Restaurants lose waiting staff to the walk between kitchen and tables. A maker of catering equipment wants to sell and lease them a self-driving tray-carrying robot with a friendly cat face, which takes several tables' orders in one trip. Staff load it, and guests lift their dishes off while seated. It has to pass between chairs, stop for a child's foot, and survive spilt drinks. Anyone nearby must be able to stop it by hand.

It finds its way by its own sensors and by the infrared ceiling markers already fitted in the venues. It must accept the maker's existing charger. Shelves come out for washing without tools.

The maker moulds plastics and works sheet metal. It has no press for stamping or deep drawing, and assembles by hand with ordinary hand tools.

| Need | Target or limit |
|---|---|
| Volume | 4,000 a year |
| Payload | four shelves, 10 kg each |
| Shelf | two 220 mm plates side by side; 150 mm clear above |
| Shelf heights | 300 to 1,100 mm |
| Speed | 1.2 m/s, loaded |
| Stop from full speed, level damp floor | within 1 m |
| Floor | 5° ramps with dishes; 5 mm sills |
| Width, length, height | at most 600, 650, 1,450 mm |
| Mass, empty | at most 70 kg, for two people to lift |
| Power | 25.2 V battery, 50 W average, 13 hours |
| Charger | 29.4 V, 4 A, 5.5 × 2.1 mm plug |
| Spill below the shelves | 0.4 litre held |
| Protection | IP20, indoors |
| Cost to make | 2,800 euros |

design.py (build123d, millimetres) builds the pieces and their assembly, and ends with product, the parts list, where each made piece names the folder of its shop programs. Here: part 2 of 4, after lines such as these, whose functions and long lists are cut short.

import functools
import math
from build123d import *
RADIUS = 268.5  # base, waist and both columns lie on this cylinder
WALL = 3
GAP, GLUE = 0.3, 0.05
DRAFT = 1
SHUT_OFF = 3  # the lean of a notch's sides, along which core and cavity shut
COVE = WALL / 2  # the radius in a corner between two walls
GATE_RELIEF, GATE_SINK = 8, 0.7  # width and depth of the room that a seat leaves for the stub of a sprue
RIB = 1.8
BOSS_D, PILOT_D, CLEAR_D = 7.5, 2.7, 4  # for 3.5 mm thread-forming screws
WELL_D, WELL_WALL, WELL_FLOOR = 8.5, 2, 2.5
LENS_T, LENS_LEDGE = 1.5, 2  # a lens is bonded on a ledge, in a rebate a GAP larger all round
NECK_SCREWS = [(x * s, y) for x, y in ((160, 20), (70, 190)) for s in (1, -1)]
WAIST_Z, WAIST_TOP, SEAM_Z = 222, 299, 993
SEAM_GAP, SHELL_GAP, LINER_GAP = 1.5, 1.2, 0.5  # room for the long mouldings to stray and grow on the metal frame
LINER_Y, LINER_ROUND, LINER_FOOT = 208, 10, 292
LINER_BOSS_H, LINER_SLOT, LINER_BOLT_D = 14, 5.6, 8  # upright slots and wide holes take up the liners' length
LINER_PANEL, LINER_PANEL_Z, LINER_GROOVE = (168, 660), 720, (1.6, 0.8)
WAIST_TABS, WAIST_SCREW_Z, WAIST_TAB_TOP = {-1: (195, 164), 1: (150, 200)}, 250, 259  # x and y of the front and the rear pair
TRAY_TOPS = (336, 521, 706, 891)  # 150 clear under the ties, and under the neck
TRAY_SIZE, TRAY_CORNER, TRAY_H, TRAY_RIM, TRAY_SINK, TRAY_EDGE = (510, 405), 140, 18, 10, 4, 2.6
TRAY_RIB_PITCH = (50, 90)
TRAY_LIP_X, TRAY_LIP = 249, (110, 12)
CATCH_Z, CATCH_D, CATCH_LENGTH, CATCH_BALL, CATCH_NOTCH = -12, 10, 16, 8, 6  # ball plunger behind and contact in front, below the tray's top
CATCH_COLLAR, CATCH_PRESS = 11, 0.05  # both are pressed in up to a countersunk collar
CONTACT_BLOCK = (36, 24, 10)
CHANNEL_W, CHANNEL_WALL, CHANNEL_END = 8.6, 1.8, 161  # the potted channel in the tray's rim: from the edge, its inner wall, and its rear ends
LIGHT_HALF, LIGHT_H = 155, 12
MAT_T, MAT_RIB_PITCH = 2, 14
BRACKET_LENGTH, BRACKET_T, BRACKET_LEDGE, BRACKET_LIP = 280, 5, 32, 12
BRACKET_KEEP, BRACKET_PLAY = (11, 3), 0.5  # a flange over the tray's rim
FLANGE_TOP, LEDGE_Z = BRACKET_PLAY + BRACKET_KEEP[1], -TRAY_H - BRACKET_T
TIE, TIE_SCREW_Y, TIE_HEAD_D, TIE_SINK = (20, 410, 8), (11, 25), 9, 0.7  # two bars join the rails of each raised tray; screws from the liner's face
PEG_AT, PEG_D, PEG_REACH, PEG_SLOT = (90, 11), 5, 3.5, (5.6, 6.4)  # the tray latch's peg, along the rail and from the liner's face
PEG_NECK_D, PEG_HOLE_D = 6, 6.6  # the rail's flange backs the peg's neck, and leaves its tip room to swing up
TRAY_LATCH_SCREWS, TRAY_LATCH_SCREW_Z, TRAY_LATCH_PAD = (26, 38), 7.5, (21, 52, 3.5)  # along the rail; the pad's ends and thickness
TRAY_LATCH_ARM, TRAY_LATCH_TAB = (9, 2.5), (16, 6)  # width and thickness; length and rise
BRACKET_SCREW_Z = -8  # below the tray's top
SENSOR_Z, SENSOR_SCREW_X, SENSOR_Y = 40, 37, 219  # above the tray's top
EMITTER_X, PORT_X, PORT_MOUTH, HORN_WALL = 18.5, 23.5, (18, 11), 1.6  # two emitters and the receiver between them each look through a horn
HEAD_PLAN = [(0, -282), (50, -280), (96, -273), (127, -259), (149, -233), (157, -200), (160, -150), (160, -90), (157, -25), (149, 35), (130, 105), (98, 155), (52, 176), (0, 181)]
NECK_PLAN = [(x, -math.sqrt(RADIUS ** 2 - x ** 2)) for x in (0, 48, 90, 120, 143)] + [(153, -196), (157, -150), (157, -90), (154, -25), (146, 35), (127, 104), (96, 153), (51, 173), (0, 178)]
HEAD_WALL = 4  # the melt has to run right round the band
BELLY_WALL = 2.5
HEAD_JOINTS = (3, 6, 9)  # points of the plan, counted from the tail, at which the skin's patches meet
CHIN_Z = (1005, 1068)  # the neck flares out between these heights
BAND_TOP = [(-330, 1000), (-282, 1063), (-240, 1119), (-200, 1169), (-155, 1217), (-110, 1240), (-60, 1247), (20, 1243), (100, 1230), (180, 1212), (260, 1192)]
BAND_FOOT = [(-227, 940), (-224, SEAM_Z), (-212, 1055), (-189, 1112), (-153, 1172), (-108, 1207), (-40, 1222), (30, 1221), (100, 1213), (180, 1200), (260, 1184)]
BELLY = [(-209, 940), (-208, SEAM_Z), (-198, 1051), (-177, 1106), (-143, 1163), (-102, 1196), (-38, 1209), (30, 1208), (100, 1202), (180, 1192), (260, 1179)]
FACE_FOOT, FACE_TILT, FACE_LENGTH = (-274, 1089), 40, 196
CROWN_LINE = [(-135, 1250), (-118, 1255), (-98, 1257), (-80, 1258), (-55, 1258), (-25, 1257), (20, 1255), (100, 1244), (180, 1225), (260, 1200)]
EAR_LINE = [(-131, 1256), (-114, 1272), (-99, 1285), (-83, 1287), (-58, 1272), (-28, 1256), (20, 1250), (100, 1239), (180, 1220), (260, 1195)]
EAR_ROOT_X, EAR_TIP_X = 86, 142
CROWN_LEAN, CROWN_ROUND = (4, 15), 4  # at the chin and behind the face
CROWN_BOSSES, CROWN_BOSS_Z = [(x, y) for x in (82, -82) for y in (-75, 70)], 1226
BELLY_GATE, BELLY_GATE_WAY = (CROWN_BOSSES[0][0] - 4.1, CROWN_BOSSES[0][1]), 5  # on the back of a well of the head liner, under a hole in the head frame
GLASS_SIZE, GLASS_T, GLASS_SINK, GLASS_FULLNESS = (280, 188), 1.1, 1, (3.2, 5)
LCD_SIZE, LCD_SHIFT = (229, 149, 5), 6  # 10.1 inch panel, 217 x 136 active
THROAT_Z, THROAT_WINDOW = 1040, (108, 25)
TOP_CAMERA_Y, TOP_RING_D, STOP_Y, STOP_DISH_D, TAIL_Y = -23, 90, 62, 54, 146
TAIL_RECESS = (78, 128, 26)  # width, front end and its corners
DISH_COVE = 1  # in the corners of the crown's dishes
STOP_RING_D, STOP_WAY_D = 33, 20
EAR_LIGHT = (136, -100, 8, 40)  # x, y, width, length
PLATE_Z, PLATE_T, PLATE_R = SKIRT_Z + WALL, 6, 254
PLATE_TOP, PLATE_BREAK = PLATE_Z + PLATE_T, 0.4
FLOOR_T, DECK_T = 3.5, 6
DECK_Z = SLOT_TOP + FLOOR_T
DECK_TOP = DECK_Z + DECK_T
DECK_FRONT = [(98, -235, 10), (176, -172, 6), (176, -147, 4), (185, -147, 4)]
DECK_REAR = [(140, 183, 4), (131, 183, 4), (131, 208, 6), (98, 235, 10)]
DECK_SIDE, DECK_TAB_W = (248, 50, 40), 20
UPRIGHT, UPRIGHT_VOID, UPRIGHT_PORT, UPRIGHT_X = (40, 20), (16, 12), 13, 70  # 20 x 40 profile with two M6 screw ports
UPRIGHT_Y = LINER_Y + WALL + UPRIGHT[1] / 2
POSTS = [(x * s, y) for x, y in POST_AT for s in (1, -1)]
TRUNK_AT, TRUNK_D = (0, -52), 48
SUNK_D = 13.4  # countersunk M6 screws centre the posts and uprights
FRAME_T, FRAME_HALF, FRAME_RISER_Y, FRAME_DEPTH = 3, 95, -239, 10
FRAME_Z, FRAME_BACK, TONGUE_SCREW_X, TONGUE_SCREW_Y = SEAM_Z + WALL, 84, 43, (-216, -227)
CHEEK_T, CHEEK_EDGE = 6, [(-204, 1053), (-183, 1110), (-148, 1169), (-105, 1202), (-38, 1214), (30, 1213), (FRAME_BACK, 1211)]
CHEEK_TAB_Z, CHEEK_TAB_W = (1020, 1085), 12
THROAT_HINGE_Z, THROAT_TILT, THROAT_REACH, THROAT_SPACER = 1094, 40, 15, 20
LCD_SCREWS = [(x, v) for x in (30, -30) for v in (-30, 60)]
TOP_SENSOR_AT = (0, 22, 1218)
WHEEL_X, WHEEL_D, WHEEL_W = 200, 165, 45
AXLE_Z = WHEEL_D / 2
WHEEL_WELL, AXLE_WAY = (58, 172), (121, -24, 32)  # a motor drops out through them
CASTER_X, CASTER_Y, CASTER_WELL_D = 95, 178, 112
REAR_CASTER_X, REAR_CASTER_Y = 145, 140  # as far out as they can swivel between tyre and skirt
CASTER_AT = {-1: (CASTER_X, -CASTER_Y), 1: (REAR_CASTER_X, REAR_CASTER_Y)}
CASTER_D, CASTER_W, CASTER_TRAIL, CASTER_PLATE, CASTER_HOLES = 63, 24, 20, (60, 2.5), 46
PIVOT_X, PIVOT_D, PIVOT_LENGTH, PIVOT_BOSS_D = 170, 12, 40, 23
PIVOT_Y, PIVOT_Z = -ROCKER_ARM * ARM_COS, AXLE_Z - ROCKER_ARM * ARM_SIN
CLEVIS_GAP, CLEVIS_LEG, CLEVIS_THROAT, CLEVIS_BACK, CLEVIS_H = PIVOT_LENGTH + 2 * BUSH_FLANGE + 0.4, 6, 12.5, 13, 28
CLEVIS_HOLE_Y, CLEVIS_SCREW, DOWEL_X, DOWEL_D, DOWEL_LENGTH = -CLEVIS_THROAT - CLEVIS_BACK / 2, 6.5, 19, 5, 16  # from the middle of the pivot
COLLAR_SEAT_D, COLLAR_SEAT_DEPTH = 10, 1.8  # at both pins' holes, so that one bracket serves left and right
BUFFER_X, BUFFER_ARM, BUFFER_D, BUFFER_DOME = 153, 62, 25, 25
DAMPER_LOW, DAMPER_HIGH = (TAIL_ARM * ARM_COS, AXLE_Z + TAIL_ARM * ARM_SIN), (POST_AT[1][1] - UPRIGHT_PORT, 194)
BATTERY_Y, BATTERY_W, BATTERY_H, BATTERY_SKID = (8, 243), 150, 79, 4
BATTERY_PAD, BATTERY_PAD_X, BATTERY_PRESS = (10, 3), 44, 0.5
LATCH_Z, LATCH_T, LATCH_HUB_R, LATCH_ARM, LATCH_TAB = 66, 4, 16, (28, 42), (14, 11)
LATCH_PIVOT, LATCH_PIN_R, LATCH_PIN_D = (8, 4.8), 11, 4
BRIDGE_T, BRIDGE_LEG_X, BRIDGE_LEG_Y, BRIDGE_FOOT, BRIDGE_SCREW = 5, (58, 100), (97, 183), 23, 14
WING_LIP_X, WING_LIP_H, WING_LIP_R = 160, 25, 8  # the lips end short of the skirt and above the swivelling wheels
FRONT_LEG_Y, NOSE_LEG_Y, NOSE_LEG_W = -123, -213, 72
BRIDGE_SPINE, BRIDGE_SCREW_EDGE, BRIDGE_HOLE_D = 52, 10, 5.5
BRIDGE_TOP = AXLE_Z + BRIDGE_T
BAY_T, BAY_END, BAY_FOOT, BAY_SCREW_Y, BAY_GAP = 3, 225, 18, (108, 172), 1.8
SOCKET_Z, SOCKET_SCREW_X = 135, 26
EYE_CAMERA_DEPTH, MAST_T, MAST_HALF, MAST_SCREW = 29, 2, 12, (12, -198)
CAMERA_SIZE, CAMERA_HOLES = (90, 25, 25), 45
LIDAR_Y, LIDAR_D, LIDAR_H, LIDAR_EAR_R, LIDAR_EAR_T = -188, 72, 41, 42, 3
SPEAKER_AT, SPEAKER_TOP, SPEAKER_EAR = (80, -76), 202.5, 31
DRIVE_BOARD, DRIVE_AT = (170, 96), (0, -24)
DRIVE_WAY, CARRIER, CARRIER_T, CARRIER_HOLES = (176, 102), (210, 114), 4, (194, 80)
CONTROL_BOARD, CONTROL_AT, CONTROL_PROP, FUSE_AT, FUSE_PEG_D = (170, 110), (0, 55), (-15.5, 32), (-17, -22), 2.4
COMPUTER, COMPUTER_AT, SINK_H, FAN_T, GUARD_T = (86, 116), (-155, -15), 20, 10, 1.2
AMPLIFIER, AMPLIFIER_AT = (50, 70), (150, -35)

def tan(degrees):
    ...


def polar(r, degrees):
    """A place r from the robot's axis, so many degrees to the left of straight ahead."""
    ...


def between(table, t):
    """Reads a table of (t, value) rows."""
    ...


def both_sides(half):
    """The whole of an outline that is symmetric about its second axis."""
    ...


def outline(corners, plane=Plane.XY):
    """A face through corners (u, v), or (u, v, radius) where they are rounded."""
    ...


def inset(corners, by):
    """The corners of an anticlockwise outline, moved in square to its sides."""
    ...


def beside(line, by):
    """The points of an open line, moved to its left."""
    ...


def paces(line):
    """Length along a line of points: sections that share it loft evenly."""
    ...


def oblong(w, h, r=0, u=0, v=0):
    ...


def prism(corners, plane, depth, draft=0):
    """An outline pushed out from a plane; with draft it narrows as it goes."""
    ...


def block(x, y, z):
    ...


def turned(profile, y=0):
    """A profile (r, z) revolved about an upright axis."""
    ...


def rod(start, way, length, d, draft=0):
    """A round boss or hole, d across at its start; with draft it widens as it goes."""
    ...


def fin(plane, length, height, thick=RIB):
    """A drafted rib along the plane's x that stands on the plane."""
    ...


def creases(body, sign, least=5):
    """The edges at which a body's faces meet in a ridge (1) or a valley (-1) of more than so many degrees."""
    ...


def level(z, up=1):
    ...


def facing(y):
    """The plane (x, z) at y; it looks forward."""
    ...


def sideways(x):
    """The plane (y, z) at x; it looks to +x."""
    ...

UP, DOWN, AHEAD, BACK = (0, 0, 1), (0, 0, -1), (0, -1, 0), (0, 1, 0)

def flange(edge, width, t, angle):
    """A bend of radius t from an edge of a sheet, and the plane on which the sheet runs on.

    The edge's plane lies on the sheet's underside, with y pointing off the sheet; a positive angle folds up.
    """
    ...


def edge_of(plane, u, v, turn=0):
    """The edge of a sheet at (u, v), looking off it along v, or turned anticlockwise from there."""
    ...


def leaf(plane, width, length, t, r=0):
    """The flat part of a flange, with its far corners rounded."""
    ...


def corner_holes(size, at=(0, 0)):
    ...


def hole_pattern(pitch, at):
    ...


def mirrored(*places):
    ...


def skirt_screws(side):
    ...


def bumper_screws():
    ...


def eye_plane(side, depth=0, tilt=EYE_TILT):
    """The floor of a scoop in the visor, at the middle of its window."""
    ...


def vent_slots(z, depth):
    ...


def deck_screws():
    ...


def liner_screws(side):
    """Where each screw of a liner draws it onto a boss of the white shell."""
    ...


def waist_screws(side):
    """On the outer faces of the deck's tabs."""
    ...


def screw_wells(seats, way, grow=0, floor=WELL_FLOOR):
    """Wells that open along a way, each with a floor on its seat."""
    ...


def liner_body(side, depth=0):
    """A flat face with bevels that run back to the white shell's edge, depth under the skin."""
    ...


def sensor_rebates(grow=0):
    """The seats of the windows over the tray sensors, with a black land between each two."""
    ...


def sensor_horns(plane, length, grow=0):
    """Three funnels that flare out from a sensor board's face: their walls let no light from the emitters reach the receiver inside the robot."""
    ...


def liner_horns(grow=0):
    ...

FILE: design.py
def liner(side):
    """The black inside of a column, clamped to the uprights by the tray brackets; its foot reaches down behind the deck's seal."""
    way, inward, face, seats = (0, side, 0), (0, -side, 0), side * (LINER_Y - 1), liner_screws(side)
    with BuildPart() as part:
        add(liner_body(side))
        add(liner_body(side, WALL), mode=Mode.SUBTRACT)
        add(rod((0, 0, LINER_FOOT), UP, (SEAM_Z - SEAM_GAP if side < 0 else 1200) - LINER_FOOT, 2 * (RADIUS - WALL - LINER_GAP)), mode=Mode.INTERSECT)
        add([well & liner_body(side, WALL / 2) for well in screw_wells(seats, inward, WELL_WALL, 0)])
        add(screw_wells(seats, inward), mode=Mode.SUBTRACT)
        add([prism(oblong(CLEAR_D, LINER_SLOT, CLEAR_D / 2 - 0.1, x, z), facing(y), side * 5) for x, y, z in seats], mode=Mode.SUBTRACT)
        add([rod((x, face, z + BRACKET_SCREW_Z), way, 5, LINER_BOLT_D) for z in TRAY_TOPS for x in (UPRIGHT_X, -UPRIGHT_X)], mode=Mode.SUBTRACT)
        add([rod((0, face, z + CATCH_Z), way, 5, CATCH_D + 3) for z in TRAY_TOPS], mode=Mode.SUBTRACT)
        if side < 0:  # the sensors of the lower three trays
            tips = [(x, -SENSOR_Y, z) for z in sensor_heights() for x in (SENSOR_SCREW_X, -SENSOR_SCREW_X)]
            add([rod(tip, BACK, SENSOR_Y - LINER_Y - 1, 6, DRAFT) for tip in tips])
            add([rod(tip, BACK, SENSOR_Y - LINER_Y - WALL + 0.5, 2.2) for tip in tips], mode=Mode.SUBTRACT)
            add(liner_horns(HORN_WALL))
            add(sensor_rebates() + liner_horns(), mode=Mode.SUBTRACT)
        else:  # a seam outlines the panel between the screws
            panel, (width, depth) = oblong(*LINER_PANEL, 6, 0, LINER_PANEL_Z), LINER_GROOVE
            add(prism(panel, facing(LINER_Y + depth), 2, -10) - prism(inset(panel, width), facing(LINER_Y + depth), 2, 10), mode=Mode.SUBTRACT)
    return part.part


def sensor_heights():
    return [z + SENSOR_Z for z in TRAY_TOPS[:-1]]


def make_front_liner():
    return liner(-1)


def make_rear_liner():
    return liner(1)


# ---------------------------------------------------------------- Trays
def tray_ring(depth, z0, z1, draft=2):
    """The tray's outline, depth inside its lower edge."""
    return prism(inset(oblong(*TRAY_SIZE, TRAY_CORNER), depth + (z0 + TRAY_H) * tan(draft)), level(z0), z1 - z0, draft)


def tray_sink(grow, z):
    return prism(inset(oblong(*TRAY_SIZE, TRAY_CORNER), TRAY_RIM + 1 - grow), level(z), 12, -10)


def light_zone(side, grow=0):
    return prism(both_sides([(LIGHT_HALF + 1 + grow, -TRAY_H - 2), (LIGHT_HALF + grow, LIGHT_H - TRAY_H + grow)]), sideways(side * 150), side * 150)


def tray_notches(grow=0):
    """Open below: one in the rear edge for the plunger's ball, one in front for the contact block."""
    floor, half = -TRAY_SINK - WALL, TRAY_SIZE[1] / 2
    return [prism(both_sides([(w / 2 + grow + (at - z) * tan(SHUT_OFF), z, r) for z, r in ((-TRAY_H - 1, 0), (floor + grow, 0.5))]), facing(end * (half + 5)), end * (5 + depth))
            for end, w, at, depth in ((1, CATCH_NOTCH, CATCH_Z, 5), (-1, CONTACT_BLOCK[0] + 2 * GAP, floor, CONTACT_BLOCK[1] + 1))]


def peg_slot(grow=0):
    """Through the top of the rear rim, under the rail's flange."""
    return prism(inset(oblong(*PEG_SLOT, 2.5, -PEG_AT[0], LINER_Y - PEG_AT[1]), -grow), level(-PEG_REACH - 0.5 - grow), PEG_REACH + 2, -DRAFT)


def channel_walls():
    """A rib all round inside the rim, and a dam behind each light."""
    top = 0.5 - TRAY_SINK - WALL
    ring = tray_ring(CHANNEL_W, -TRAY_H, top, -0.6) - tray_ring(CHANNEL_W + CHANNEL_WALL, -TRAY_H, top, 0.6)
    dams = fin(Plane((0, CHANNEL_END, -2), x_dir=(1, 0, 0), z_dir=DOWN), 600, TRAY_H - 2.2) & (tray_ring(1, -TRAY_H, 0) - tray_ring(CHANNEL_W + 1, -TRAY_H, 0))
    return [ring, *dams.solids()]


@functools.cache
def make_tray():
    """A ribbed shelf with a sunk top for the mat and a lip at each side, which pulls out to either side for washing; its top is z = 0."""
    floor, edge = -TRAY_SINK - WALL, TRAY_EDGE
    with BuildPart() as part:
        add(tray_ring(0, -TRAY_H, 0))
        fillet(part.edges().group_by(Axis.Z)[-1], 2)
        add([tray_sink(0, -TRAY_SINK), tray_ring(edge, -TRAY_H - 1, floor)], mode=Mode.SUBTRACT)
        add(tray_ring(edge, floor - 1, -edge) - tray_sink(edge, floor - 0.01) - block((-300, 300), (-300, 300), (-30, floor - 0.5)), mode=Mode.SUBTRACT)
        ribs = [fin(Plane((k * TRAY_RIB_PITCH[0], 0, floor + 0.5), x_dir=BACK, z_dir=DOWN), 500, TRAY_H + floor + 0.5) for k in range(-4, 5)]
        ribs += [fin(Plane((0, (k + 0.5) * TRAY_RIB_PITCH[1], floor + 0.5), x_dir=(1, 0, 0), z_dir=DOWN), 600, TRAY_H + floor - 3.5) for k in range(-2, 2)]
        add(channel_walls() + [rib & tray_ring(CHANNEL_W + 1, -TRAY_H - 1, 0) for rib in ribs])
        for side in (1, -1):
            length, height = TRAY_LIP
            lip = [outline(oblong(w, l, 1.2, side * TRAY_LIP_X), level(z)).outer_wire() for w, l, z in ((3.8, length, -0.5), (2.8, length - 14, height))]
            add(Solid.make_loft(lip, ruled=True))
            add(light_zone(side, 0.05) - tray_ring(edge + 0.5, -TRAY_H - 3, 0), mode=Mode.SUBTRACT)
        add([*tray_notches(), peg_slot()], mode=Mode.SUBTRACT)
    return part.part


def make_tray_light():
    """A light guide let into the tray's edge."""
    with BuildPart() as part:
        add(tray_ring(0, -TRAY_H, 0))
        add(tray_ring(TRAY_EDGE, -TRAY_H - 1, 1), mode=Mode.SUBTRACT)
        add(light_zone(1), mode=Mode.INTERSECT)
    return part.part


def make_tray_latch():
    """A springy arm on the rear rail. Its peg rides up over the tray's corner and drops through the rail's flange into the rim; only a finger under the tab lifts it out."""
    (x, y), (start, root, pad), (width, t), (tab, rise), z, r = PEG_AT, TRAY_LATCH_PAD, TRAY_LATCH_ARM, TRAY_LATCH_TAB, FLANGE_TOP, PEG_D / 2
    knee = x + PEG_D
    arm = [(root - 8, z), (knee, z, 3), (knee + rise, z + rise, 1), (knee + tab, z + rise, 1), (knee + tab, z + rise + t, 1), (knee + rise - 1, z + rise + t, 3), (knee - 1, z + t, 1), (root - 8, z + t)]
    with BuildPart() as part:
        add([prism(arm, facing(y), way * width / 2, 0.6) for way in (1, -1)])
        add(prism(oblong(root - start, 7, 1, (start + root) / 2, TRAY_LATCH_SCREW_Z), facing(BRACKET_T + pad), pad, DRAFT))
        add(rod((x, y, z + 1), DOWN, z + 1 + PEG_REACH, PEG_D))
        with BuildSketch(Plane((x, y, BRACKET_PLAY))):
            Ellipse(PEG_NECK_D / 2, r - GAP)
        extrude(amount=z)
        add(prism([(y, -PEG_REACH), (y + r, -PEG_REACH), (y + r, 0)], sideways(x - r), PEG_D), mode=Mode.SUBTRACT)
        add([rod((u, BRACKET_T, TRAY_LATCH_SCREW_Z), BACK, pad, 3.2) for u in TRAY_LATCH_SCREWS], mode=Mode.SUBTRACT)
    return part.part


def make_mat():
    """Ribbed silicone, laid in the tray."""
    plan = inset(oblong(*TRAY_SIZE, TRAY_CORNER), TRAY_RIM + 1.5)
    half_x, half_y, r = plan[2]
    with BuildPart() as part:
        add(prism(plan, Plane.XY, MAT_T))
        ribs = []
        for k in range(-16, 17):
            over = max(abs(k) * MAT_RIB_PITCH - (half_x - r), 0)
            length = 2 * (half_y - r + math.sqrt((r - 8) ** 2 - over ** 2))
            ribs.append(prism(oblong(4, length, 0, k * MAT_RIB_PITCH), level(MAT_T), 1, 30))
        add(ribs)
    return part.part


# ---------------------------------------------------------------- Head
def head_ring(half, z, insets, joints=()):
    """A closed plan outline at z, each point moved in by its own amount; it is one curve, or runs from joint to joint."""
    loop = half[::-1] + [(-x, y) for x, y in half[1:-1]]
    moves = insets[::-1] + insets[1:-1]
    points = []
    for k, (p, by) in enumerate(zip(loop, moves)):
        way = ((Vector(*p) - Vector(*loop[k - 1])).normalized() + (Vector(*loop[(k + 1) % len(loop)]) - Vector(*p)).normalized()).normalized()
        points.append(Vector(p[0] + by * way.Y, p[1] - by * way.X, z))
    plan = HEAD_PLAN[::-1] + [(-x, y) for x, y in HEAD_PLAN[1:]]
    pace = paces(plan)
    ring = Edge.make_spline(points, periodic=True, parameters=pace)
    if not joints:
        return Wire([ring])
    points, stops = points + points[:1], [0, *joints, *(len(loop) - k for k in reversed(joints)), len(loop)]
    ways = {k: ring.derivative_at(points[k], 1) for k in stops}
    return Wire([Edge.make_spline(points[a:b + 1], [ways[a], ways[b]], parameters=pace[a:b + 1], scale=False) for a, b in zip(stops, stops[1:])])


@functools.cache
def head_body(depth=0):
    """The white head before its edges are trimmed: the column's section, flaring to the head's plan."""
    rings = []
    for z in range(SEAM_Z - 20, 1290, 20):
        t = min(max((z - CHIN_Z[0]) / (CHIN_Z[1] - CHIN_Z[0]), 0), 1)
        flare = t * t * (3 - 2 * t)
        half = [(a[0] + (b[0] - a[0]) * flare, a[1] + (b[1] - a[1]) * flare) for a, b in zip(NECK_PLAN, HEAD_PLAN)]
        widest = [SEAM_Z + (between(BAND_TOP, y) - SEAM_Z) * flare for _, y in HEAD_PLAN]
        rings.append(head_ring(half, z, [depth + (top - z) * tan(DRAFT) for top in widest], HEAD_JOINTS))
    return Solid.make_loft(rings)


def above(line, lift=0):
    """All that lies over a side line, right across the head."""
    points = [Vector(-200, y, z) for y, z in beside(line, lift)]
    corners = [points[-1], Vector(-200, points[-1].Y, 1400), Vector(-200, -400, 1400), Vector(-200, -400, points[0].Z), points[0]]
    wire = Wire([Edge.make_spline(points, parameters=paces(line))] + [Edge.make_line(a, b) for a, b in zip(corners, corners[1:])])
    return Solid.extrude(Face(wire), (400, 0, 0))


def throat_opening(grow=0):
    w, h = THROAT_WINDOW
    return prism(oblong(w + 2 * grow, h + 2 * grow, h / 2 - 1 + grow, 0, THROAT_Z), facing(-255), 45)


def throat_recess():
    """The neck camera's opening, with the rebate for its window."""
    return [throat_opening(-LENS_LEDGE - GAP), throat_opening() - head_body(LENS_T + GLUE)]


def head_hollow():
    """The room inside the head shell, above the neck's floor."""
    with BuildPart() as part:
        add(head_body(HEAD_WALL))
        add(block((-200, 200), (-300, 300), (900, FRAME_Z)), mode=Mode.SUBTRACT)
        fillet(part.edges().group_by(Axis.Z)[0], HEAD_WALL / 2)
    return part.part


def make_head_shell():
    """The white neck, which runs on as a band round the crown."""
    with BuildPart() as part:
        add(head_body())
        add(above(BAND_FOOT), mode=Mode.INTERSECT)
        add([above(BAND_TOP), block((-200, 200), (-300, 300), (900, SEAM_Z))], mode=Mode.SUBTRACT)
        add(head_hollow() - tail_lug(), mode=Mode.SUBTRACT)
        add([prism(oblong(UPRIGHT[0] + 2 * GAP, UPRIGHT[1] + 2 * GAP, 1, x, -UPRIGHT_Y), level(SEAM_Z - 1), 6) for x in (UPRIGHT_X, -UPRIGHT_X)], mode=Mode.SUBTRACT)
        add(head_tongue())
        add([rod((x, y, SEAM_Z - 1), UP, 6, 3.4) for x, y in tongue_screws()], mode=Mode.SUBTRACT)
        add([*throat_recess(), head_cable_way()], mode=Mode.SUBTRACT)
    return part.part


def head_cable_way(grow=0):
    return prism(oblong(72 + 2 * grow, 60 + 2 * grow, 6, 0, -224), level(SEAM_Z - 1), 6)


def head_tongue():
    """The part of the neck's floor that is screwed under the head frame, between the uprights."""
    return prism(oblong(2 * UPRIGHT_X - UPRIGHT[0] - 4 * GAP, 28, 2, 0, -LINER_Y - WALL - 15), level(SEAM_Z), WALL)


def tongue_screws():
    return mirrored(*((TONGUE_SCREW_X, y) for y in TONGUE_SCREW_Y))


def tail_lug():
    """Left standing inside the band's tail, it lies on the head liner's edge."""
    y = HEAD_PLAN[-1][1] - 11
    return prism(oblong(50, 30, 3, 0, y + 15), level(1190), between(BAND_FOOT, y) + 2.5 - 1190, DRAFT)


def make_throat_window():
    """The neck camera's window, flush in the head shell."""
    with BuildPart() as part:
        add(throat_opening(-GAP))
        add(head_body(), mode=Mode.INTERSECT)
        add(head_body(LENS_T), mode=Mode.SUBTRACT)
    return part.part


def face_plane(depth=0):
    """In the middle of the face, looking out."""
    up = Vector(0, math.sin(math.radians(FACE_TILT)), math.cos(math.radians(FACE_TILT)))
    return Plane(Vector(0, *FACE_FOOT) + up * (FACE_LENGTH / 2), x_dir=(1, 0, 0), z_dir=(0, -up.Z, up.Y)).offset(-depth)


@functools.cache
def crown_body(depth=0):
    """Face, crown and ears: side lines lofted across, inside the head's plan."""
    sections = []
    for x in range(-180, 181, 15):
        over = (abs(x) - EAR_ROOT_X) / (EAR_TIP_X - EAR_ROOT_X)
        ear = (over + math.hypot(over, 0.1)) / 2
        low, high = (face_plane(depth).from_local_coords((x, v, 0)) for v in (-FACE_LENGTH, FACE_LENGTH / 2))
        line = [(a[0] + (b[0] - a[0]) * ear, a[1] + (b[1] - a[1]) * ear) for a, b in zip(CROWN_LINE, EAR_LINE)]
        top = face_plane().from_local_coords((x, FACE_LENGTH / 2, 0))
        points = [high] + [Vector(x, y, z) for y, z in beside([(top.Y, top.Z)] + line, -depth)[1:]]
        curve = Edge.make_spline(points, [face_plane().y_dir, (points[-1] - points[-2]).normalized()], parameters=paces([(top.Y, top.Z)] + CROWN_LINE), scale=False)
        corners = [points[-1], Vector(x, points[-1].Y, 990), Vector(x, low.Y, 990), low, high]
        sections.append(Wire([curve] + [Edge.make_line(a, b) for a, b in zip(corners, corners[1:])]))
    leans = [tan(between([(-282, CROWN_LEAN[0]), (-230, CROWN_LEAN[0] + 2), (-120, CROWN_LEAN[1]), (200, CROWN_LEAN[1])], y)) for _, y in HEAD_PLAN]
    walls = [head_ring(HEAD_PLAN, z, [1.6 + depth + (z - between(BAND_TOP, y)) * lean for (_, y), lean in zip(HEAD_PLAN, leans)]) for z in (1040, 1330)]
    with BuildPart() as part:
        add(Solid.make_loft(sections))
        add(Solid.make_loft(walls, ruled=True), mode=Mode.INTERSECT)
        if depth in (0, WALL):
            fillet([e for e in max(part.faces(), key=lambda f: len(f.edges())).edges() if e.bounding_box().min.Z > 1045 and e.bounding_box().size.X > 1], COVE if depth else CROWN_ROUND)
        (*rounds, (_, _, tail_z)), (width, front, r) = crown_dishes(), TAIL_RECESS
        add([rod((0, y, z - depth), UP, 30, d + 2 * depth, 8) for y, d, z in rounds], mode=Mode.SUBTRACT)
        add(prism(inset(both_sides([(width / 2, front, r), (width / 2, 200)]), -depth), level(tail_z - depth), 30, -8), mode=Mode.SUBTRACT)
        if depth in (0, WALL):  # the top camera fills its seat right into the corner
            fillet([e for e in creases(part.part, 1 if depth else -1, 25) if (e @ 0.5).Z > tail_z - 2 * WALL and (depth or (e @ 0.5).Y > 0)], DISH_COVE)
    return part.part


def crown_dishes():
    """Flat seats sunk in the crown for the top camera, the stop button and the tail switch."""
    return [(y, d, round(between(CROWN_LINE, y + d / 2)) - sink) for y, d, sink in ((TOP_CAMERA_Y, TOP_RING_D, 2), (STOP_Y, STOP_DISH_D, 1), (TAIL_Y, 32, 3))]


def glass_outline(plane, grow=0):
    """Fuller at the brow than at the chin."""
    points = []
    for k in range(32):
        c, s = math.cos(k * math.pi / 16), math.sin(k * math.pi / 16)
        power = 2 / GLASS_FULLNESS[s > 0]
        points.append(plane.from_local_coords((math.copysign(abs(round(c, 9)) ** power, c) * (GLASS_SIZE[0] / 2 + grow), math.copysign(abs(round(s, 9)) ** power, s) * (GLASS_SIZE[1] / 2 + grow), 0)))
    return Wire([Edge.make_spline(points, periodic=True)])


def lcd_opening(grow=0):
    """The panel's way through the face, cut square to it and covered by the glass all round."""
    return prism(inset(oblong(LCD_SIZE[0] + 2, LCD_SIZE[1] + 2, 1, 0, LCD_SHIFT), -grow), face_plane(GLASS_SINK), -WALL)


def ear_opening(side, grow=0):
    x, y, w, length = EAR_LIGHT
    return prism(oblong(w + 2 * grow, length + 2 * grow, w / 2 + grow - 0.5, side * x, y), level(1252), 50)


def ear_light(side):
    """A lens, flush in the ridge of an ear."""
    with BuildPart() as part:
        add(ear_opening(side, -GAP))
        add(crown_body(), mode=Mode.INTERSECT)
        add(crown_body(LENS_T), mode=Mode.SUBTRACT)
    return part.part


def make_left_ear_light():
    return ear_light(1)


def make_right_ear_light():
    return ear_light(-1)

def make_crown():
    """The black face, crown and ears; a ring under the stop button stands on the head frame."""
    ring = crown_dishes()[1][2] - WALL - CROWN_BOSS_Z
    with BuildPart() as part:
        add(crown_body())
        add(crown_body(WALL), mode=Mode.SUBTRACT)
        add(above(BAND_TOP, 0.1), mode=Mode.INTERSECT)
        add([rod((x, y, CROWN_BOSS_Z), UP, between(CROWN_LINE, y) - 0.8 - CROWN_BOSS_Z, BOSS_D, DRAFT) for x, y in CROWN_BOSSES])
        add([rod((x, y, CROWN_BOSS_Z), UP, between(CROWN_LINE, y) - 3.5 - CROWN_BOSS_Z, PILOT_D) for x, y in CROWN_BOSSES], mode=Mode.SUBTRACT)
        add(Solid.make_loft([glass_outline(face_plane(GLASS_SINK), GAP), glass_outline(face_plane(-0.5), GAP + 2.4)], ruled=True), mode=Mode.SUBTRACT)
        add(lcd_opening(), mode=Mode.SUBTRACT)
        for side in (1, -1):
            add([ear_opening(side, -LENS_LEDGE), ear_opening(side) - crown_body(LENS_T + GLUE)], mode=Mode.SUBTRACT)
        add(rod((0, STOP_Y, CROWN_BOSS_Z), UP, ring + 1, STOP_RING_D, 0.6) - rod((0, STOP_Y, CROWN_BOSS_Z), UP, ring + 1, STOP_RING_D - 2 * RIB, -0.6))
        add([rod((0, y, z - 6), UP, 10, d) for (y, _, z), d in zip(crown_dishes(), (64, 16.2, 12.2))], mode=Mode.SUBTRACT)
    return part.part


@functools.cache
def belly_body(depth=0):
    with BuildPart() as part:
        add(head_body(HEAD_WALL + GAP + depth))
        add(above(BELLY, depth), mode=Mode.INTERSECT)
        if depth == BELLY_WALL:
            fillet([e for e in creases(part.part, 1, 25) if e.bounding_box().size.Z > 1], COVE)
    return part.part


def head_horns(grow=0):
    return sensor_horns(Plane(TOP_SENSOR_AT, (1, 0, 0), DOWN), SENSOR_Y - LINER_Y, grow)


def make_head_liner():
    """The black underside of the crown and back of the neck."""
    with BuildPart() as part:
        add(belly_body())
        add(belly_body(BELLY_WALL), mode=Mode.SUBTRACT)
        add([above(BAND_FOOT, -0.1), block((-200, 200), (-300, 300), (900, SEAM_Z + 1))], mode=Mode.SUBTRACT)
        seat = CROWN_BOSS_Z - FRAME_T
        add([rod((x, y, seat), DOWN, 40, WELL_D + 2 * WELL_WALL, DRAFT) & above(BELLY, 1.2) for x, y in CROWN_BOSSES])
        fillet(creases(part.part, -1, 25), COVE)
        add([rod((x, y, seat - WELL_FLOOR), DOWN, 40, WELL_D, DRAFT) for x, y in CROWN_BOSSES], mode=Mode.SUBTRACT)
        add([rod((x, y, seat + 1), DOWN, 5, CLEAR_D) for x, y in CROWN_BOSSES], mode=Mode.SUBTRACT)
        _, y, z = TOP_SENSOR_AT  # the top tray's sensor looks down
        add([rod((x, y, z), DOWN, 20, 6, DRAFT) & above(BELLY, 1.2) for x in (SENSOR_SCREW_X, -SENSOR_SCREW_X)])
        add([horn & above(BELLY, 1.2) for horn in head_horns(HORN_WALL)])
        add([rod((x, y, z), DOWN, 8.3, 2.2) for x in (SENSOR_SCREW_X, -SENSOR_SCREW_X)] + head_horns(), mode=Mode.SUBTRACT)
    return part.part


def make_face_glass():
    """The display's cover glass, with a small round eye at the chin."""
    with BuildPart() as part:
        add(Solid.extrude(Face(glass_outline(Plane.XY)), (0, 0, GLASS_T)))
        add(rod((0, 12 - GLASS_SIZE[1] / 2, GLASS_T - 0.4), UP, 1, 12), mode=Mode.SUBTRACT)
    return part.part


# ---------------------------------------------------------------- Frame
def post_screws():
    return [(x, y + v) for x, y in POSTS for v in (UPRIGHT_PORT, -UPRIGHT_PORT)]


def upright_screws():
    return [(x + u, y) for y in (-UPRIGHT_Y, UPRIGHT_Y) for x in (UPRIGHT_X, -UPRIGHT_X) for u in (UPRIGHT_PORT, -UPRIGHT_PORT)]


def clevis_screws():
    return mirrored(*((PIVOT_X + u, PIVOT_Y + CLEVIS_HOLE_Y) for u in (-CLEVIS_SCREW, CLEVIS_SCREW)))


def dowel_places(ends=(1, -1)):
    """Each pivot bracket has a round dowel at its outer end (1) and a diamond pin at its inner (-1)."""
    return mirrored(*((PIVOT_X + end * DOWEL_X, PIVOT_Y + CLEVIS_HOLE_Y) for end in ends))


def countersunk(x, y, z, way):
    """The hole of an M6 countersunk screw, from its head at z."""
    return turned([(0, 0), (SUNK_D / 2, 0), (3.3, SUNK_D / 2 - 3.3), (3.3, 10), (0, 10)]).moved(Plane((x, y, z), z_dir=way).location)


def buffer_places():
    return mirrored((BUFFER_X, PIVOT_Y + BUFFER_ARM))


def foot_screws(root, end):
    """In the feet of a pair of legs that fold down at y = root, toward that end of the robot."""
    return mirrored(*((x, root + end * (3 * BRIDGE_T + BRIDGE_SCREW)) for x in (BRIDGE_LEG_X[0] + BRIDGE_SCREW_EDGE, BRIDGE_LEG_X[1] - BRIDGE_SCREW_EDGE)))


def bridge_screws():
    return foot_screws(BRIDGE_LEG_Y[0], -1) + foot_screws(BRIDGE_LEG_Y[1], 1)


def front_bridge_screws():
    return foot_screws(FRONT_LEG_Y, 1) + mirrored((NOSE_LEG_W / 2 - BRIDGE_SCREW_EDGE, NOSE_LEG_Y - 2 * BRIDGE_T - BRIDGE_SCREW))


def caster_screws(x, y):
    return hole_pattern((CASTER_HOLES, CASTER_HOLES), (x, y))


def caster_pair_screws(end):
    return [hole for x, y in mirrored(CASTER_AT[end]) for hole in caster_screws(x, y)]


def bay_screws():
    return mirrored(*((BATTERY_W / 2 + BAY_GAP + 2 * BAY_T + 9, y) for y in BAY_SCREW_Y))


def lidar_screws():
    return [(x, LIDAR_Y + y) for x, y in (polar(LIDAR_EAR_R, a) for a in (60, 180, 300))]


def speaker_screws():
    run = SPEAKER_EAR / math.sqrt(2)
    return mirrored(*((SPEAKER_AT[0] + k * run, SPEAKER_AT[1] + k * run) for k in (1, -1)))


def control_holes(x=0, y=0):
    return corner_holes(CONTROL_BOARD, (x, y)) + [(x + CONTROL_PROP[0], y + CONTROL_PROP[1])]


def deck_standoffs():
    return control_holes(*CONTROL_AT) + corner_holes(COMPUTER, COMPUTER_AT) + corner_holes(AMPLIFIER, AMPLIFIER_AT)


def base_plate_threads():
    """Places of the tapped holes, by size."""
    return {4: skirt_screws(-1) + skirt_screws(1) + bumper_screws() + hole_pattern(CARRIER_HOLES, DRIVE_AT), 5: bridge_screws() + front_bridge_screws(), 6: buffer_places()}


def base_plate_open_holes():
    """Size and places of the holes whose lower mouths nothing covers."""
    return [(DOWEL_D, dowel_places()), *((d, base_plate_threads()[d]) for d in (5, 6))]


def base_plate_blank():
    """The datum of the chassis, with wells for six wheels; motors and drive board come out through it."""
    (inner, outer), half, (way_x, front, rear) = (WHEEL_X + k * WHEEL_WELL[0] / 2 for k in (-1, 1)), WHEEL_WELL[1] / 2, AXLE_WAY
    well = [(way_x, front, 12), (inner, front, 6), (inner, -half, 18), (outer, -half, 18), (outer, half, 18), (inner, half, 18), (inner, rear, 6), (way_x, rear, 12)]
    with BuildPart() as part:
        with BuildSketch(Plane.XY.offset(PLATE_Z)) as plan:
            Circle(PLATE_R)
            with Locations(*mirrored(*CASTER_AT.values())):
                Circle(CASTER_WELL_D / 2, mode=Mode.SUBTRACT)
            fillet([v for v in plan.vertices() if abs(v.Y) > 1 and math.hypot(v.X, v.Y) > PLATE_R - 0.1], 2)
            add([outline([(side * x, y, r) for x, y, r in well[::side]]) for side in (1, -1)], mode=Mode.SUBTRACT)
            with Locations(DRIVE_AT):
                RectangleRounded(*DRIVE_WAY, 6, mode=Mode.SUBTRACT)
            with Locations(*clevis_screws()):
                Circle(6.6 / 2, mode=Mode.SUBTRACT)
            with Locations(*dowel_places()):
                Circle(DOWEL_D / 2, mode=Mode.SUBTRACT)
            for d, places in base_plate_threads().items():
                with Locations(*places):
                    Circle(d / 2, mode=Mode.SUBTRACT)
        extrude(amount=PLATE_T)
        add([countersunk(x, y, PLATE_Z, UP) for x, y in post_screws()], mode=Mode.SUBTRACT)
    return part.part


def make_base_plate():
    """The lower edges of its outline, wheel wells, hatch and open holes are broken, where a hand meets them."""
    with BuildPart() as part:
        add(base_plate_blank())
        chamfer([edge for wire in part.faces().sort_by(Axis.Z)[0].wires() if len(wire.edges()) > 1 for edge in wire.edges()], PLATE_BREAK)
        for d, places in base_plate_open_holes():
            with Locations(*(Plane((x, y, PLATE_Z), z_dir=DOWN) for x, y in places)):
                CounterSinkHole(d / 2, d / 2 + PLATE_BREAK, PLATE_T, 90)
    return part.part


def make_drive_carrier():
    """A hatch under the base plate, on which the drive board is lowered out."""
    with BuildPart() as part:
        with BuildSketch():
            RectangleRounded(*CARRIER, 8)
            with GridLocations(*CARRIER_HOLES, 2, 2):
                Circle(4.5 / 2, mode=Mode.SUBTRACT)
            with Locations(*corner_holes(DRIVE_BOARD)):
                Circle(3 / 2, mode=Mode.SUBTRACT)
        extrude(amount=CARRIER_T)
    return part.part


def upper_deck_threads():
    return {3: deck_standoffs() + lidar_screws(), 4: deck_screws()}


def make_upper_deck():
    """Stands on the posts and carries the columns; four tabs hold the white shells, the front one from inside and the rear one from outside."""
    plane, half = level(DECK_Z), DECK_TAB_W / 2
    (front_x, front), (rear_x, rear) = ((x, y - 2 * DECK_T) for x, y in WAIST_TABS.values())
    side_x, side_y, r = DECK_SIDE
    edge = [*DECK_FRONT, (front_x - half, -front), (front_x + half, -front), (front_x + half, 10 - front, 8), (side_x, -side_y, r),
            (side_x, side_y, r), (rear_x + half, rear - 10, 8), (rear_x + half, rear), (rear_x - half, rear), *DECK_REAR]
    with BuildPart() as part:
        add(prism(both_sides(edge), plane, DECK_T))
        for side in WAIST_TABS:
            for x, y, z in waist_screws(side):
                bend, tab = flange(edge_of(plane, x, y - 2 * side * DECK_T, 90 - 90 * side), DECK_TAB_W, DECK_T, 90)
                add([bend, leaf(tab, DECK_TAB_W, WAIST_TAB_TOP - tab.origin.Z, DECK_T, 3)])
                add(rod((x, y, z), (0, -side, 0), DECK_T, CLEAR_D), mode=Mode.SUBTRACT)
        holes = {CLEAR_D: NECK_SCREWS, LIDAR_D + 1: [(0, LIDAR_Y)], TRUNK_D: [TRUNK_AT]}
        add([rod((x, y, DECK_Z), UP, DECK_T, d) for d, places in [*holes.items(), *upper_deck_threads().items()] for x, y in places], mode=Mode.SUBTRACT)
        add([countersunk(x, y, DECK_TOP, DOWN) for x, y in post_screws()] + [countersunk(x, y, DECK_Z, UP) for x, y in upright_screws()], mode=Mode.SUBTRACT)
        add(vent_slots(DECK_Z, DECK_T), mode=Mode.SUBTRACT)
    return part.part


def profile_bar(length, cross_d, cross_places):
    """A length of the 20 x 40 profile, tapped M6 at both ends, and tapped right across."""
    with BuildPart() as part:
        with BuildSketch():
            RectangleRounded(*UPRIGHT, 2)
            RectangleRounded(*UPRIGHT_VOID, 2, mode=Mode.SUBTRACT)
            with GridLocations(2 * UPRIGHT_PORT, 0, 2, 1):
                Circle(2.5, mode=Mode.SUBTRACT)
        extrude(amount=length)
        add([rod((x, 0, z), way, 20, 6) for x in (UPRIGHT_PORT, -UPRIGHT_PORT) for z, way in ((0, UP), (length, DOWN))], mode=Mode.SUBTRACT)
        add([rod((x, -UPRIGHT[1] / 2, z), BACK, UPRIGHT[1], cross_d) for x, z in cross_places], mode=Mode.SUBTRACT)
    return part.part


UPRIGHT_BAR = (FRAME_Z - DECK_TOP, 5, [(0, z + BRACKET_SCREW_Z - DECK_TOP) for z in TRAY_TOPS])
POST_BAR = (DECK_Z - PLATE_TOP, 6, [(-UPRIGHT_PORT, DAMPER_HIGH[1] - PLATE_TOP)])


def make_upright():
    return profile_bar(*UPRIGHT_BAR)


def make_post():
    """Carries the deck across the lidar slot; the rear pair also holds the dampers."""
    return profile_bar(*POST_BAR)


def bracket_section():
    """(y, z) from the liner's face and the tray's top; a shallow groove in its back clears the liner's gate."""
    tip, half = BRACKET_T + BRACKET_KEEP[0], GATE_RELIEF / 2
    groove = [(0, half + GATE_SINK / 2, 0.5), (GATE_SINK, half - GATE_SINK / 2, 0.5), (GATE_SINK, GATE_SINK / 2 - half, 0.5), (0, -half - GATE_SINK / 2, 0.5)]
    return [(0, LEDGE_Z, 0.5), (BRACKET_LEDGE, LEDGE_Z, 2), (BRACKET_LEDGE, -TRAY_H, 1), (BRACKET_T, -TRAY_H, 0.4), (BRACKET_T, BRACKET_PLAY, 1), (tip, BRACKET_PLAY, 1), (tip, FLANGE_TOP, 1),
            (BRACKET_T, FLANGE_TOP, 0.4), (BRACKET_T, BRACKET_LIP, 1.5), (0, BRACKET_LIP, 0.5), *groove]


def tie_screws():
    """On the underside of a rail's ledge."""
    return mirrored(*((UPRIGHT_X, y, LEDGE_Z) for y in TIE_SCREW_Y))


def make_tray_bracket():
    """An extruded rail: the tray slides on its ledge and under its flange. Its middle hole takes the plunger or the contact."""
    with BuildPart() as part:
        add(prism(bracket_section(), sideways(-BRACKET_LENGTH / 2), BRACKET_LENGTH))
        with Locations(*(Plane((x, BRACKET_T, BRACKET_SCREW_Z), z_dir=BACK) for x in (UPRIGHT_X, -UPRIGHT_X))):
            CounterSinkHole(5.5 / 2, 11.2 / 2, BRACKET_T, 90)
        with Locations(Plane((0, BRACKET_T, CATCH_Z), z_dir=BACK)):
            CounterSinkHole(CATCH_D / 2, CATCH_COLLAR / 2, BRACKET_T, 90)
        add([rod(place, UP, BRACKET_T, 4) for place in tie_screws()], mode=Mode.SUBTRACT)
        add([rod((x, 0, TRAY_LATCH_SCREW_Z), BACK, BRACKET_T, 3) for x in TRAY_LATCH_SCREWS] + [rod((*PEG_AT, 0), UP, FLANGE_TOP, PEG_HOLE_D)], mode=Mode.SUBTRACT)
    return part.part


def tie_holes():
    return [(0, end * (LINER_Y - y)) for end in (-1, 1) for y in TIE_SCREW_Y]


def make_cross_tie():
    """Screwed under the ledges of two rails, it joins the columns into one frame; its countersinks set the rails' spacing."""
    with BuildPart() as part:
        with BuildSketch():
            Rectangle(*TIE[:2])
        extrude(amount=TIE[2])
        with Locations(*(Plane((x, y, 0), z_dir=DOWN) for x, y in tie_holes())):
            CounterSinkHole(4.5 / 2, TIE_HEAD_D / 2 + TIE_SINK, TIE[2], 90)
    return part.part


def bridge_threads():
    return {5: caster_pair_screws(1), 4: bay_screws()}


def bridge_leg(edge, width):
    """Folded down from an edge of a bridge, and out again on the base plate."""
    t = BRIDGE_T
    knee, leg = flange(edge, width, t, -90)
    drop = leg.origin.Z - PLATE_TOP - 2 * t
    heel, foot = flange(edge_of(leg, 0, drop), width, t, 90)
    return [knee, leaf(leg, width, drop, t), heel, leaf(foot, width, BRIDGE_FOOT, t, 6)]


def leg_pair(root, end):
    inner, outer = BRIDGE_LEG_X
    return [solid for side in (1, -1) for solid in bridge_leg(edge_of(level(AXLE_Z), side * (inner + outer) / 2, root, 90 - 90 * end), outer - inner)]


def lip_pair(root, end):
    """The fold of each leg runs on along the wing, so that the wing carries its caster as a channel."""
    t, (inner, outer), tip, r = BRIDGE_T, BRIDGE_LEG_X, WING_LIP_X, WING_LIP_R
    top, low = AXLE_Z - t, BRIDGE_TOP - WING_LIP_H
    knee, _ = flange(edge_of(level(AXLE_Z), (outer + tip) / 2, root, 90 - 90 * end), tip - outer, t, -90)
    lip = prism([(inner, top), (inner, low - r), (outer, low - r), (outer, low, r), (tip, low, r), (tip, top)], facing(root + end * t), -end * t)
    return [knee, lip, knee.mirror(Plane.YZ), lip.mirror(Plane.YZ)]


def latch_pin():
    """It stands in the end of the latch's slot while the latch is shut."""
    return 0, BATTERY_Y[1], LATCH_Z - LATCH_PIN_R


def make_caster_bridge():
    """Stands on four legs, with a lipped wing over each rear caster and a spine under the battery; a tab at the back carries its latch."""
    t, plane, (y0, y1) = BRIDGE_T, level(AXLE_Z), BRIDGE_LEG_Y
    inner, spine, back, pad = BRIDGE_LEG_X[0], BRIDGE_SPINE, BATTERY_Y[1] - 2 * t, CASTER_PLATE[0] / 2 + 3
    front = [(spine, y0 + t, 2.5), (inner, y0 + t, 2.5), (inner, y0), (WING_LIP_X, y0), (WING_LIP_X, REAR_CASTER_Y - pad, 6), (REAR_CASTER_X + pad, REAR_CASTER_Y - pad, 8)]
    half = [(spine, BATTERY_Y[0], 8), *front, *((x, y0 + y1 - y, *r) for x, y, *r in reversed(front)), (spine, back - 6, 4), (32, back - 6, 3), (32, back)]
    with BuildPart() as part:
        add(prism(both_sides(half), plane, t))
        add(leg_pair(y0, -1) + leg_pair(y1, 1))
        add(lip_pair(y0, -1) + lip_pair(y1, 1))
        bend, tab = flange(edge_of(plane, 0, back), 64, t, -90)
        add([bend, leaf(tab, 64, tab.origin.Z - LATCH_Z + LATCH_HUB_R + 2, t, 5)])
        add([rod((0, BATTERY_Y[1], LATCH_Z), AHEAD, t, 6), rod(latch_pin(), AHEAD, t, LATCH_PIN_D)], mode=Mode.SUBTRACT)
        add([rod((x, y, AXLE_Z), UP, t, d) for d, places in bridge_threads().items() for x, y in places], mode=Mode.SUBTRACT)
        add([rod((x, y, PLATE_TOP), UP, t, BRIDGE_HOLE_D) for x, y in bridge_screws()], mode=Mode.SUBTRACT)
    return part.part


def front_bridge_threads():
    return {5: caster_pair_screws(-1), 4: mirrored(MAST_SCREW)}


def make_front_bridge():
    """Spans the front casters on three legs, so that the body stands on all four casters and cannot nod when it brakes."""
    t, plane, (inner, outer), root, pad = BRIDGE_T, level(AXLE_Z), BRIDGE_LEG_X, FRONT_LEG_Y, CASTER_PLATE[0] / 2 + 2
    nose, x, front, rear = NOSE_LEG_Y + t, NOSE_LEG_W / 2, -CASTER_Y - pad, -CASTER_Y + pad
    half = [(x, nose), (x, nose + 7, 3), (x + 10, nose + 7, 4), (x + 22, front, 8), (CASTER_X + pad, front, 8), (CASTER_X + pad, rear, 8),
            (outer, root - t, 4), (outer, root), (inner, root), (inner, rear + 6, 8)]
    with BuildPart() as part:
        add(prism(both_sides(half), plane, t))
        add(leg_pair(root, 1))
        add(bridge_leg(edge_of(plane, 0, nose, 180), NOSE_LEG_W))
        add([rod((x, y, AXLE_Z), UP, t, d) for d, places in front_bridge_threads().items() for x, y in places], mode=Mode.SUBTRACT)
        add([rod((x, y, PLATE_TOP), UP, t, BRIDGE_HOLE_D) for x, y in front_bridge_screws()], mode=Mode.SUBTRACT)
    return part.part


def make_battery_latch():
    """A turn button behind the pack, with a thumb tab; a pin in its slot ends a quarter turn. It turns about z, and y is up when it is shut."""
    (width, length), (tab_w, tab_h), t = LATCH_ARM, LATCH_TAB, LATCH_T
    bend, tab = flange(edge_of(Plane.XY, 0, length), tab_w, t, 90)
    with BuildPart() as part:
        with BuildSketch():
            Circle(LATCH_HUB_R)
            add(outline(both_sides([(width / 2, 0), (width / 2, length - 16, 6), (tab_w / 2, length - 5, 6), (tab_w / 2, length)])))
            Circle(LATCH_PIVOT[0] / 2 + 0.15, mode=Mode.SUBTRACT)
            SlotArc(Edge.make_circle(LATCH_PIN_R, Plane.XY, 270, 360), LATCH_PIN_D + 0.3, mode=Mode.SUBTRACT)
        extrude(amount=t)
        add([bend, leaf(tab, tab_w, tab_h, t, 4)])
    return part.part


BAY_Z, BAY_FRONT = BRIDGE_TOP + BATTERY_H + BAY_GAP, BATTERY_Y[0] - BATTERY_PAD[1] + BATTERY_PRESS


def make_battery_bay():
    """A hood that guides the pack on four strips onto the floating socket in its front wall; two pads there press it against the latch."""
    t, plane = BAY_T, level(BAY_Z)
    root, nose, start = BATTERY_W / 2 + BAY_GAP - t, BAY_FRONT + t, BAY_FRONT + 4 * t
    length = BAY_END - start
    with BuildPart() as part:
        add(prism(both_sides([(55, nose), (55, start, 2), (root, start), (root, BAY_END)]), plane, t))
        for side in (1, -1):
            knee, wall = flange(edge_of(plane, side * root, start + length / 2, -90 * side), length, t, -90)
            drop = wall.origin.Z - BRIDGE_TOP - 2 * t
            heel, foot = flange(edge_of(wall, 0, drop), length, t, 90)
            add([knee, leaf(wall, length, drop, t), heel, leaf(foot, length, BAY_FOOT, t, 6)])
        bend, front = flange(edge_of(plane, 0, nose, 180), 110, t, -90)
        add([bend, leaf(front, 110, 50, t, 6)])
        add(prism(oblong(34, 12, 2, 0, SOCKET_Z), facing(BAY_FRONT), t), mode=Mode.SUBTRACT)
        add([rod((x, BAY_FRONT, SOCKET_Z), AHEAD, t, 3) for x in (SOCKET_SCREW_X, -SOCKET_SCREW_X)], mode=Mode.SUBTRACT)
        add([rod((x, y, BRIDGE_TOP), UP, t, 4.5) for x, y in bay_screws()], mode=Mode.SUBTRACT)
        add([prism(oblong(90, 50, 10, 0, y), plane, t) for y in (76, 166)], mode=Mode.SUBTRACT)
    return part.part


def camera_screws(plane, t):
    """Where the two screws of a camera on this plane bear, behind a sheet of thickness t."""
    return [Plane(plane.from_local_coords((u, 0, -t)), z_dir=-plane.z_dir).location for u in (CAMERA_HOLES / 2, -CAMERA_HOLES / 2)]


def make_camera_mast():
    """Stands on the front bridge and leans back; each wing turns a depth camera outward."""
    t, plane, back = MAST_T, level(BRIDGE_TOP), eye_plane(1, EYE_CAMERA_DEPTH)
    lean, splay = math.degrees(math.atan2(back.z_dir.Z, -back.z_dir.Y)), math.degrees(math.asin(back.z_dir.X))
    crease = back.origin + back.x_dir * ((MAST_HALF - back.origin.X) / back.x_dir.X)
    toe = crease.Y - (crease.Z - BRIDGE_TOP) * tan(lean) + 2 * t * tan(45 + lean / 2)
    root, width, wing_w, wing_l = MAST_HALF - 2 * t * tan(splay / 2), 44, 22, 86
    bend, stem = flange(edge_of(plane, 0, toe, 180), width, t, 90 + lean)
    eye = stem.to_local_coords(crease).Y
    low = eye - wing_w / 2
    with BuildPart() as part:
        add([leaf(edge_of(plane, 0, toe), width, MAST_SCREW[1] + 10 - toe, t, 6), bend])
        add(prism(both_sides([(width / 2, 0), (width / 2, 6, 2), (root - 3, low - 5, 1.5), (root - 3, low, 1), (root, low), (root, low + wing_w)]), stem, t))
        for side in (1, -1):
            fold, wing = flange(edge_of(stem, side * root, eye, -90 * side), wing_w, t, splay)
            rise = -wing_l * wing.y_dir.Z / wing.x_dir.Z
            add([fold, prism([(-wing_w / 2, 0), (wing_w / 2, 0), (rise + wing_w / 2, wing_l, 5), (rise - wing_w / 2, wing_l, 5)], wing, t)])
        add([rod((0, 0, 0), DOWN, t, 3.4).moved(place) for side in (1, -1) for place in camera_screws(eye_plane(side, EYE_CAMERA_DEPTH), t)], mode=Mode.SUBTRACT)
        add([rod((x, y, BRIDGE_TOP), UP, t, 4.5) for x, y in mirrored(MAST_SCREW)], mode=Mode.SUBTRACT)
    return part.part


def head_riser():
    """The foot of the head frame, its bend, and the plane of the riser."""
    foot = level(FRAME_Z)
    return foot, *flange(edge_of(foot, 0, FRAME_RISER_Y + 2 * FRAME_T, 180), 2 * FRAME_HALF, FRAME_T, 90)


def throat_tab():
    """The tab in the riser that tips the neck camera down."""
    riser = head_riser()[2]
    return flange(edge_of(riser, 0, THROAT_HINGE_Z - riser.origin.Z, 180), CAMERA_SIZE[0] - 20, FRAME_T, THROAT_TILT)


def throat_camera_plane(spacer=THROAT_SPACER):
    """The camera's back, which two spacers bring close behind its window."""
    tab = throat_tab()[1]
    return Plane(tab.from_local_coords((0, THROAT_REACH, -spacer)), (1, 0, 0), -tab.z_dir)


def make_head_frame():
    """One folded sheet from the uprights, up behind the screen and back under the crown."""
    t, width, seat = FRAME_T, 2 * FRAME_HALF, face_plane(FRAME_DEPTH)
    foot, heel, riser = head_riser()
    knee_z = seat.origin.Z + (FRAME_RISER_Y - seat.origin.Y) / tan(FACE_TILT)
    rise = knee_z - riser.origin.Z - 2 * t * tan(FACE_TILT / 2)
    knee, slope = flange(edge_of(riser, 0, rise), width, t, FACE_TILT)
    run = (CROWN_BOSS_Z - slope.origin.Z) / math.cos(math.radians(FACE_TILT)) - 2 * t * tan(45 - FACE_TILT / 2)
    brow, top = flange(edge_of(slope, 0, run), width, t, 90 - FACE_TILT)
    start, hinge, back = top.origin.Y, THROAT_HINGE_Z - riser.origin.Z, UPRIGHT[1] / 2 - UPRIGHT_Y
    crease, tab = throat_tab()
    with BuildPart() as part:
        add(prism(both_sides([(FRAME_HALF, FRAME_RISER_Y + 2 * t), (FRAME_HALF, back), (34, back, 3), (34, back - 14, 4)]), foot, t))
        add([heel, leaf(riser, width, rise, t), knee, leaf(slope, width, run, t), brow])
        add(prism(both_sides([(FRAME_HALF, start), (FRAME_HALF, -118, 6), (136, -108, 6), (136, -76, 6), (FRAME_HALF, -60, 10), (FRAME_HALF, FRAME_BACK)]), level(CROWN_BOSS_Z - t), t))
        add(prism(both_sides([(48, hinge - 46, 4), (48, hinge + 4, 2), (35, hinge + 4, 2), (35, hinge)]), riser, t), mode=Mode.SUBTRACT)
        add([crease, leaf(tab, CAMERA_SIZE[0] - 20, THROAT_REACH + 7, t, 5)])
        add([rod((0, 0, 0), DOWN, t, 3.4).moved(place) for place in camera_screws(throat_camera_plane(0), t)], mode=Mode.SUBTRACT)
        add([prism(oblong(CHEEK_T + GAP, CHEEK_TAB_W + GAP, 0, x, z), facing(FRAME_RISER_Y), -t) for x in (UPRIGHT_X, -UPRIGHT_X) for z in CHEEK_TAB_Z], mode=Mode.SUBTRACT)
        add([rod(seat.from_local_coords((x, v, 0)), -seat.z_dir, t, 3.4) for x, v in LCD_SCREWS], mode=Mode.SUBTRACT)
        reach = (-UPRIGHT_Y - slope.origin.Y) / math.sin(math.radians(FACE_TILT)) - 2
        add([prism(oblong(12, 24, 6, x, reach), slope, t) for x, y in upright_screws() if y < 0], mode=Mode.SUBTRACT)  # the driver's way to the screws below
        add(prism(oblong(120, 50, 10, 0, run / 2), slope, t), mode=Mode.SUBTRACT)
        add([rod((x, y, foot.origin.Z), UP, t, 6.6) for x, y in upright_screws() if y < 0], mode=Mode.SUBTRACT)
        add([rod((x, y, FRAME_Z), UP, t, 3) for x, y in tongue_screws()], mode=Mode.SUBTRACT)
        add([rod((x, y, CROWN_BOSS_Z), DOWN, t, CLEAR_D) for x, y in CROWN_BOSSES[1:]], mode=Mode.SUBTRACT)
        with BuildSketch(level(CROWN_BOSS_Z)):  # the first boss's hole is a slot, which clears the head liner's gate
            SlotArc(Edge.make_line(CROWN_BOSSES[0], BELLY_GATE), BELLY_GATE_WAY)
        extrude(amount=-t, mode=Mode.SUBTRACT)
        add([prism(oblong(90, 98, 14, 0, -35), level(CROWN_BOSS_Z), -t), rod((0, STOP_Y, CROWN_BOSS_Z), DOWN, t, STOP_WAY_D)], mode=Mode.SUBTRACT)
    return part.part


def make_head_cheek():
    """Tabbed and welded into the head frame over each upright, it carries the crown and a palm on the stop button; its x and y are the robot's y and z."""
    seat, front, top, r = face_plane(FRAME_DEPTH + FRAME_T).origin, FRAME_RISER_Y + FRAME_T, CROWN_BOSS_Z - FRAME_T, FRAME_T + 1
    foot = [(front, FRAME_Z + FRAME_T, r), (UPRIGHT[1] / 2 - UPRIGHT_Y - 1, FRAME_Z + FRAME_T)]
    bends = [(seat.Y + (top - seat.Z) * tan(FACE_TILT), top, r), (front, seat.Z + (front - seat.Y) / tan(FACE_TILT), r)]
    tabs = [(y, z + k * CHEEK_TAB_W / 2) for z in reversed(CHEEK_TAB_Z) for y, k in ((front, 1), (FRAME_RISER_Y, 1), (FRAME_RISER_Y, -1), (front, -1))]
    with BuildPart() as part:
        extrude(outline([*foot, *((y, z, 40) for y, z in CHEEK_EDGE[:-1]), CHEEK_EDGE[-1], (FRAME_BACK, top), *bends, *tabs]), CHEEK_T, UP)
    return part.part


def cheek_places():
    return [sideways(x - CHEEK_T / 2).location for x in (UPRIGHT_X, -UPRIGHT_X)]


# ---------------------------------------------------------------- Suspension
def clevis_section():
    """(x, y) from the middle of the pivot; the fork opens to the rear."""
    inner, outer = CLEVIS_GAP / 2, CLEVIS_GAP / 2 + CLEVIS_LEG
    return both_sides([(outer, -CLEVIS_THROAT - CLEVIS_BACK, 4), (outer, CLEVIS_THROAT, 2), (inner, CLEVIS_THROAT, 2), (inner, -CLEVIS_THROAT, 2)])

def make_pivot_bracket():
    """An extruded fork that lies flat on the base plate, reamed in line for the rocker's pin; a dowel and a diamond pin set the wheel's direction."""
    outer, low = CLEVIS_GAP / 2 + CLEVIS_LEG, PLATE_TOP - PIVOT_Z
    with BuildPart() as part:
        add(prism(clevis_section(), level(low), CLEVIS_H))
        with Locations(sideways(outer), Plane((-outer, 0, 0), z_dir=(-1, 0, 0))):
            CounterSinkHole(PIVOT_D / 2, PIVOT_D / 2 + 0.5, CLEVIS_LEG + 1, 90)
        add([rod((x, CLEVIS_HOLE_Y, low), UP, CLEVIS_H, d) for x, d in mirrored((CLEVIS_SCREW, 6), (DOWEL_X, DOWEL_D))], mode=Mode.SUBTRACT)
        add([rod((x, CLEVIS_HOLE_Y, low), UP, COLLAR_SEAT_DEPTH, COLLAR_SEAT_D) for x in (DOWEL_X, -DOWEL_X)], mode=Mode.SUBTRACT)
    return part.part


PIN_GRIP = CLEVIS_GAP + 2 * CLEVIS_LEG + 0.6
PIN_GROOVE = (9, 1.15)  # for an E-clip, DIN 6799 9
PIN_CENTRE = 2.5  # depth of the 60 degree centre on which it is turned and ground


def pin_profile():
    """(r, z) from the tip to the back of the head, which bears at z = 0."""
    r, tip = PIVOT_D / 2 - 0.02, PIN_GRIP + 4.4
    return [(r - 1, tip), (r, tip - 1), (r, 0), (7.5, 0), (8, -0.5), (8, -3)]
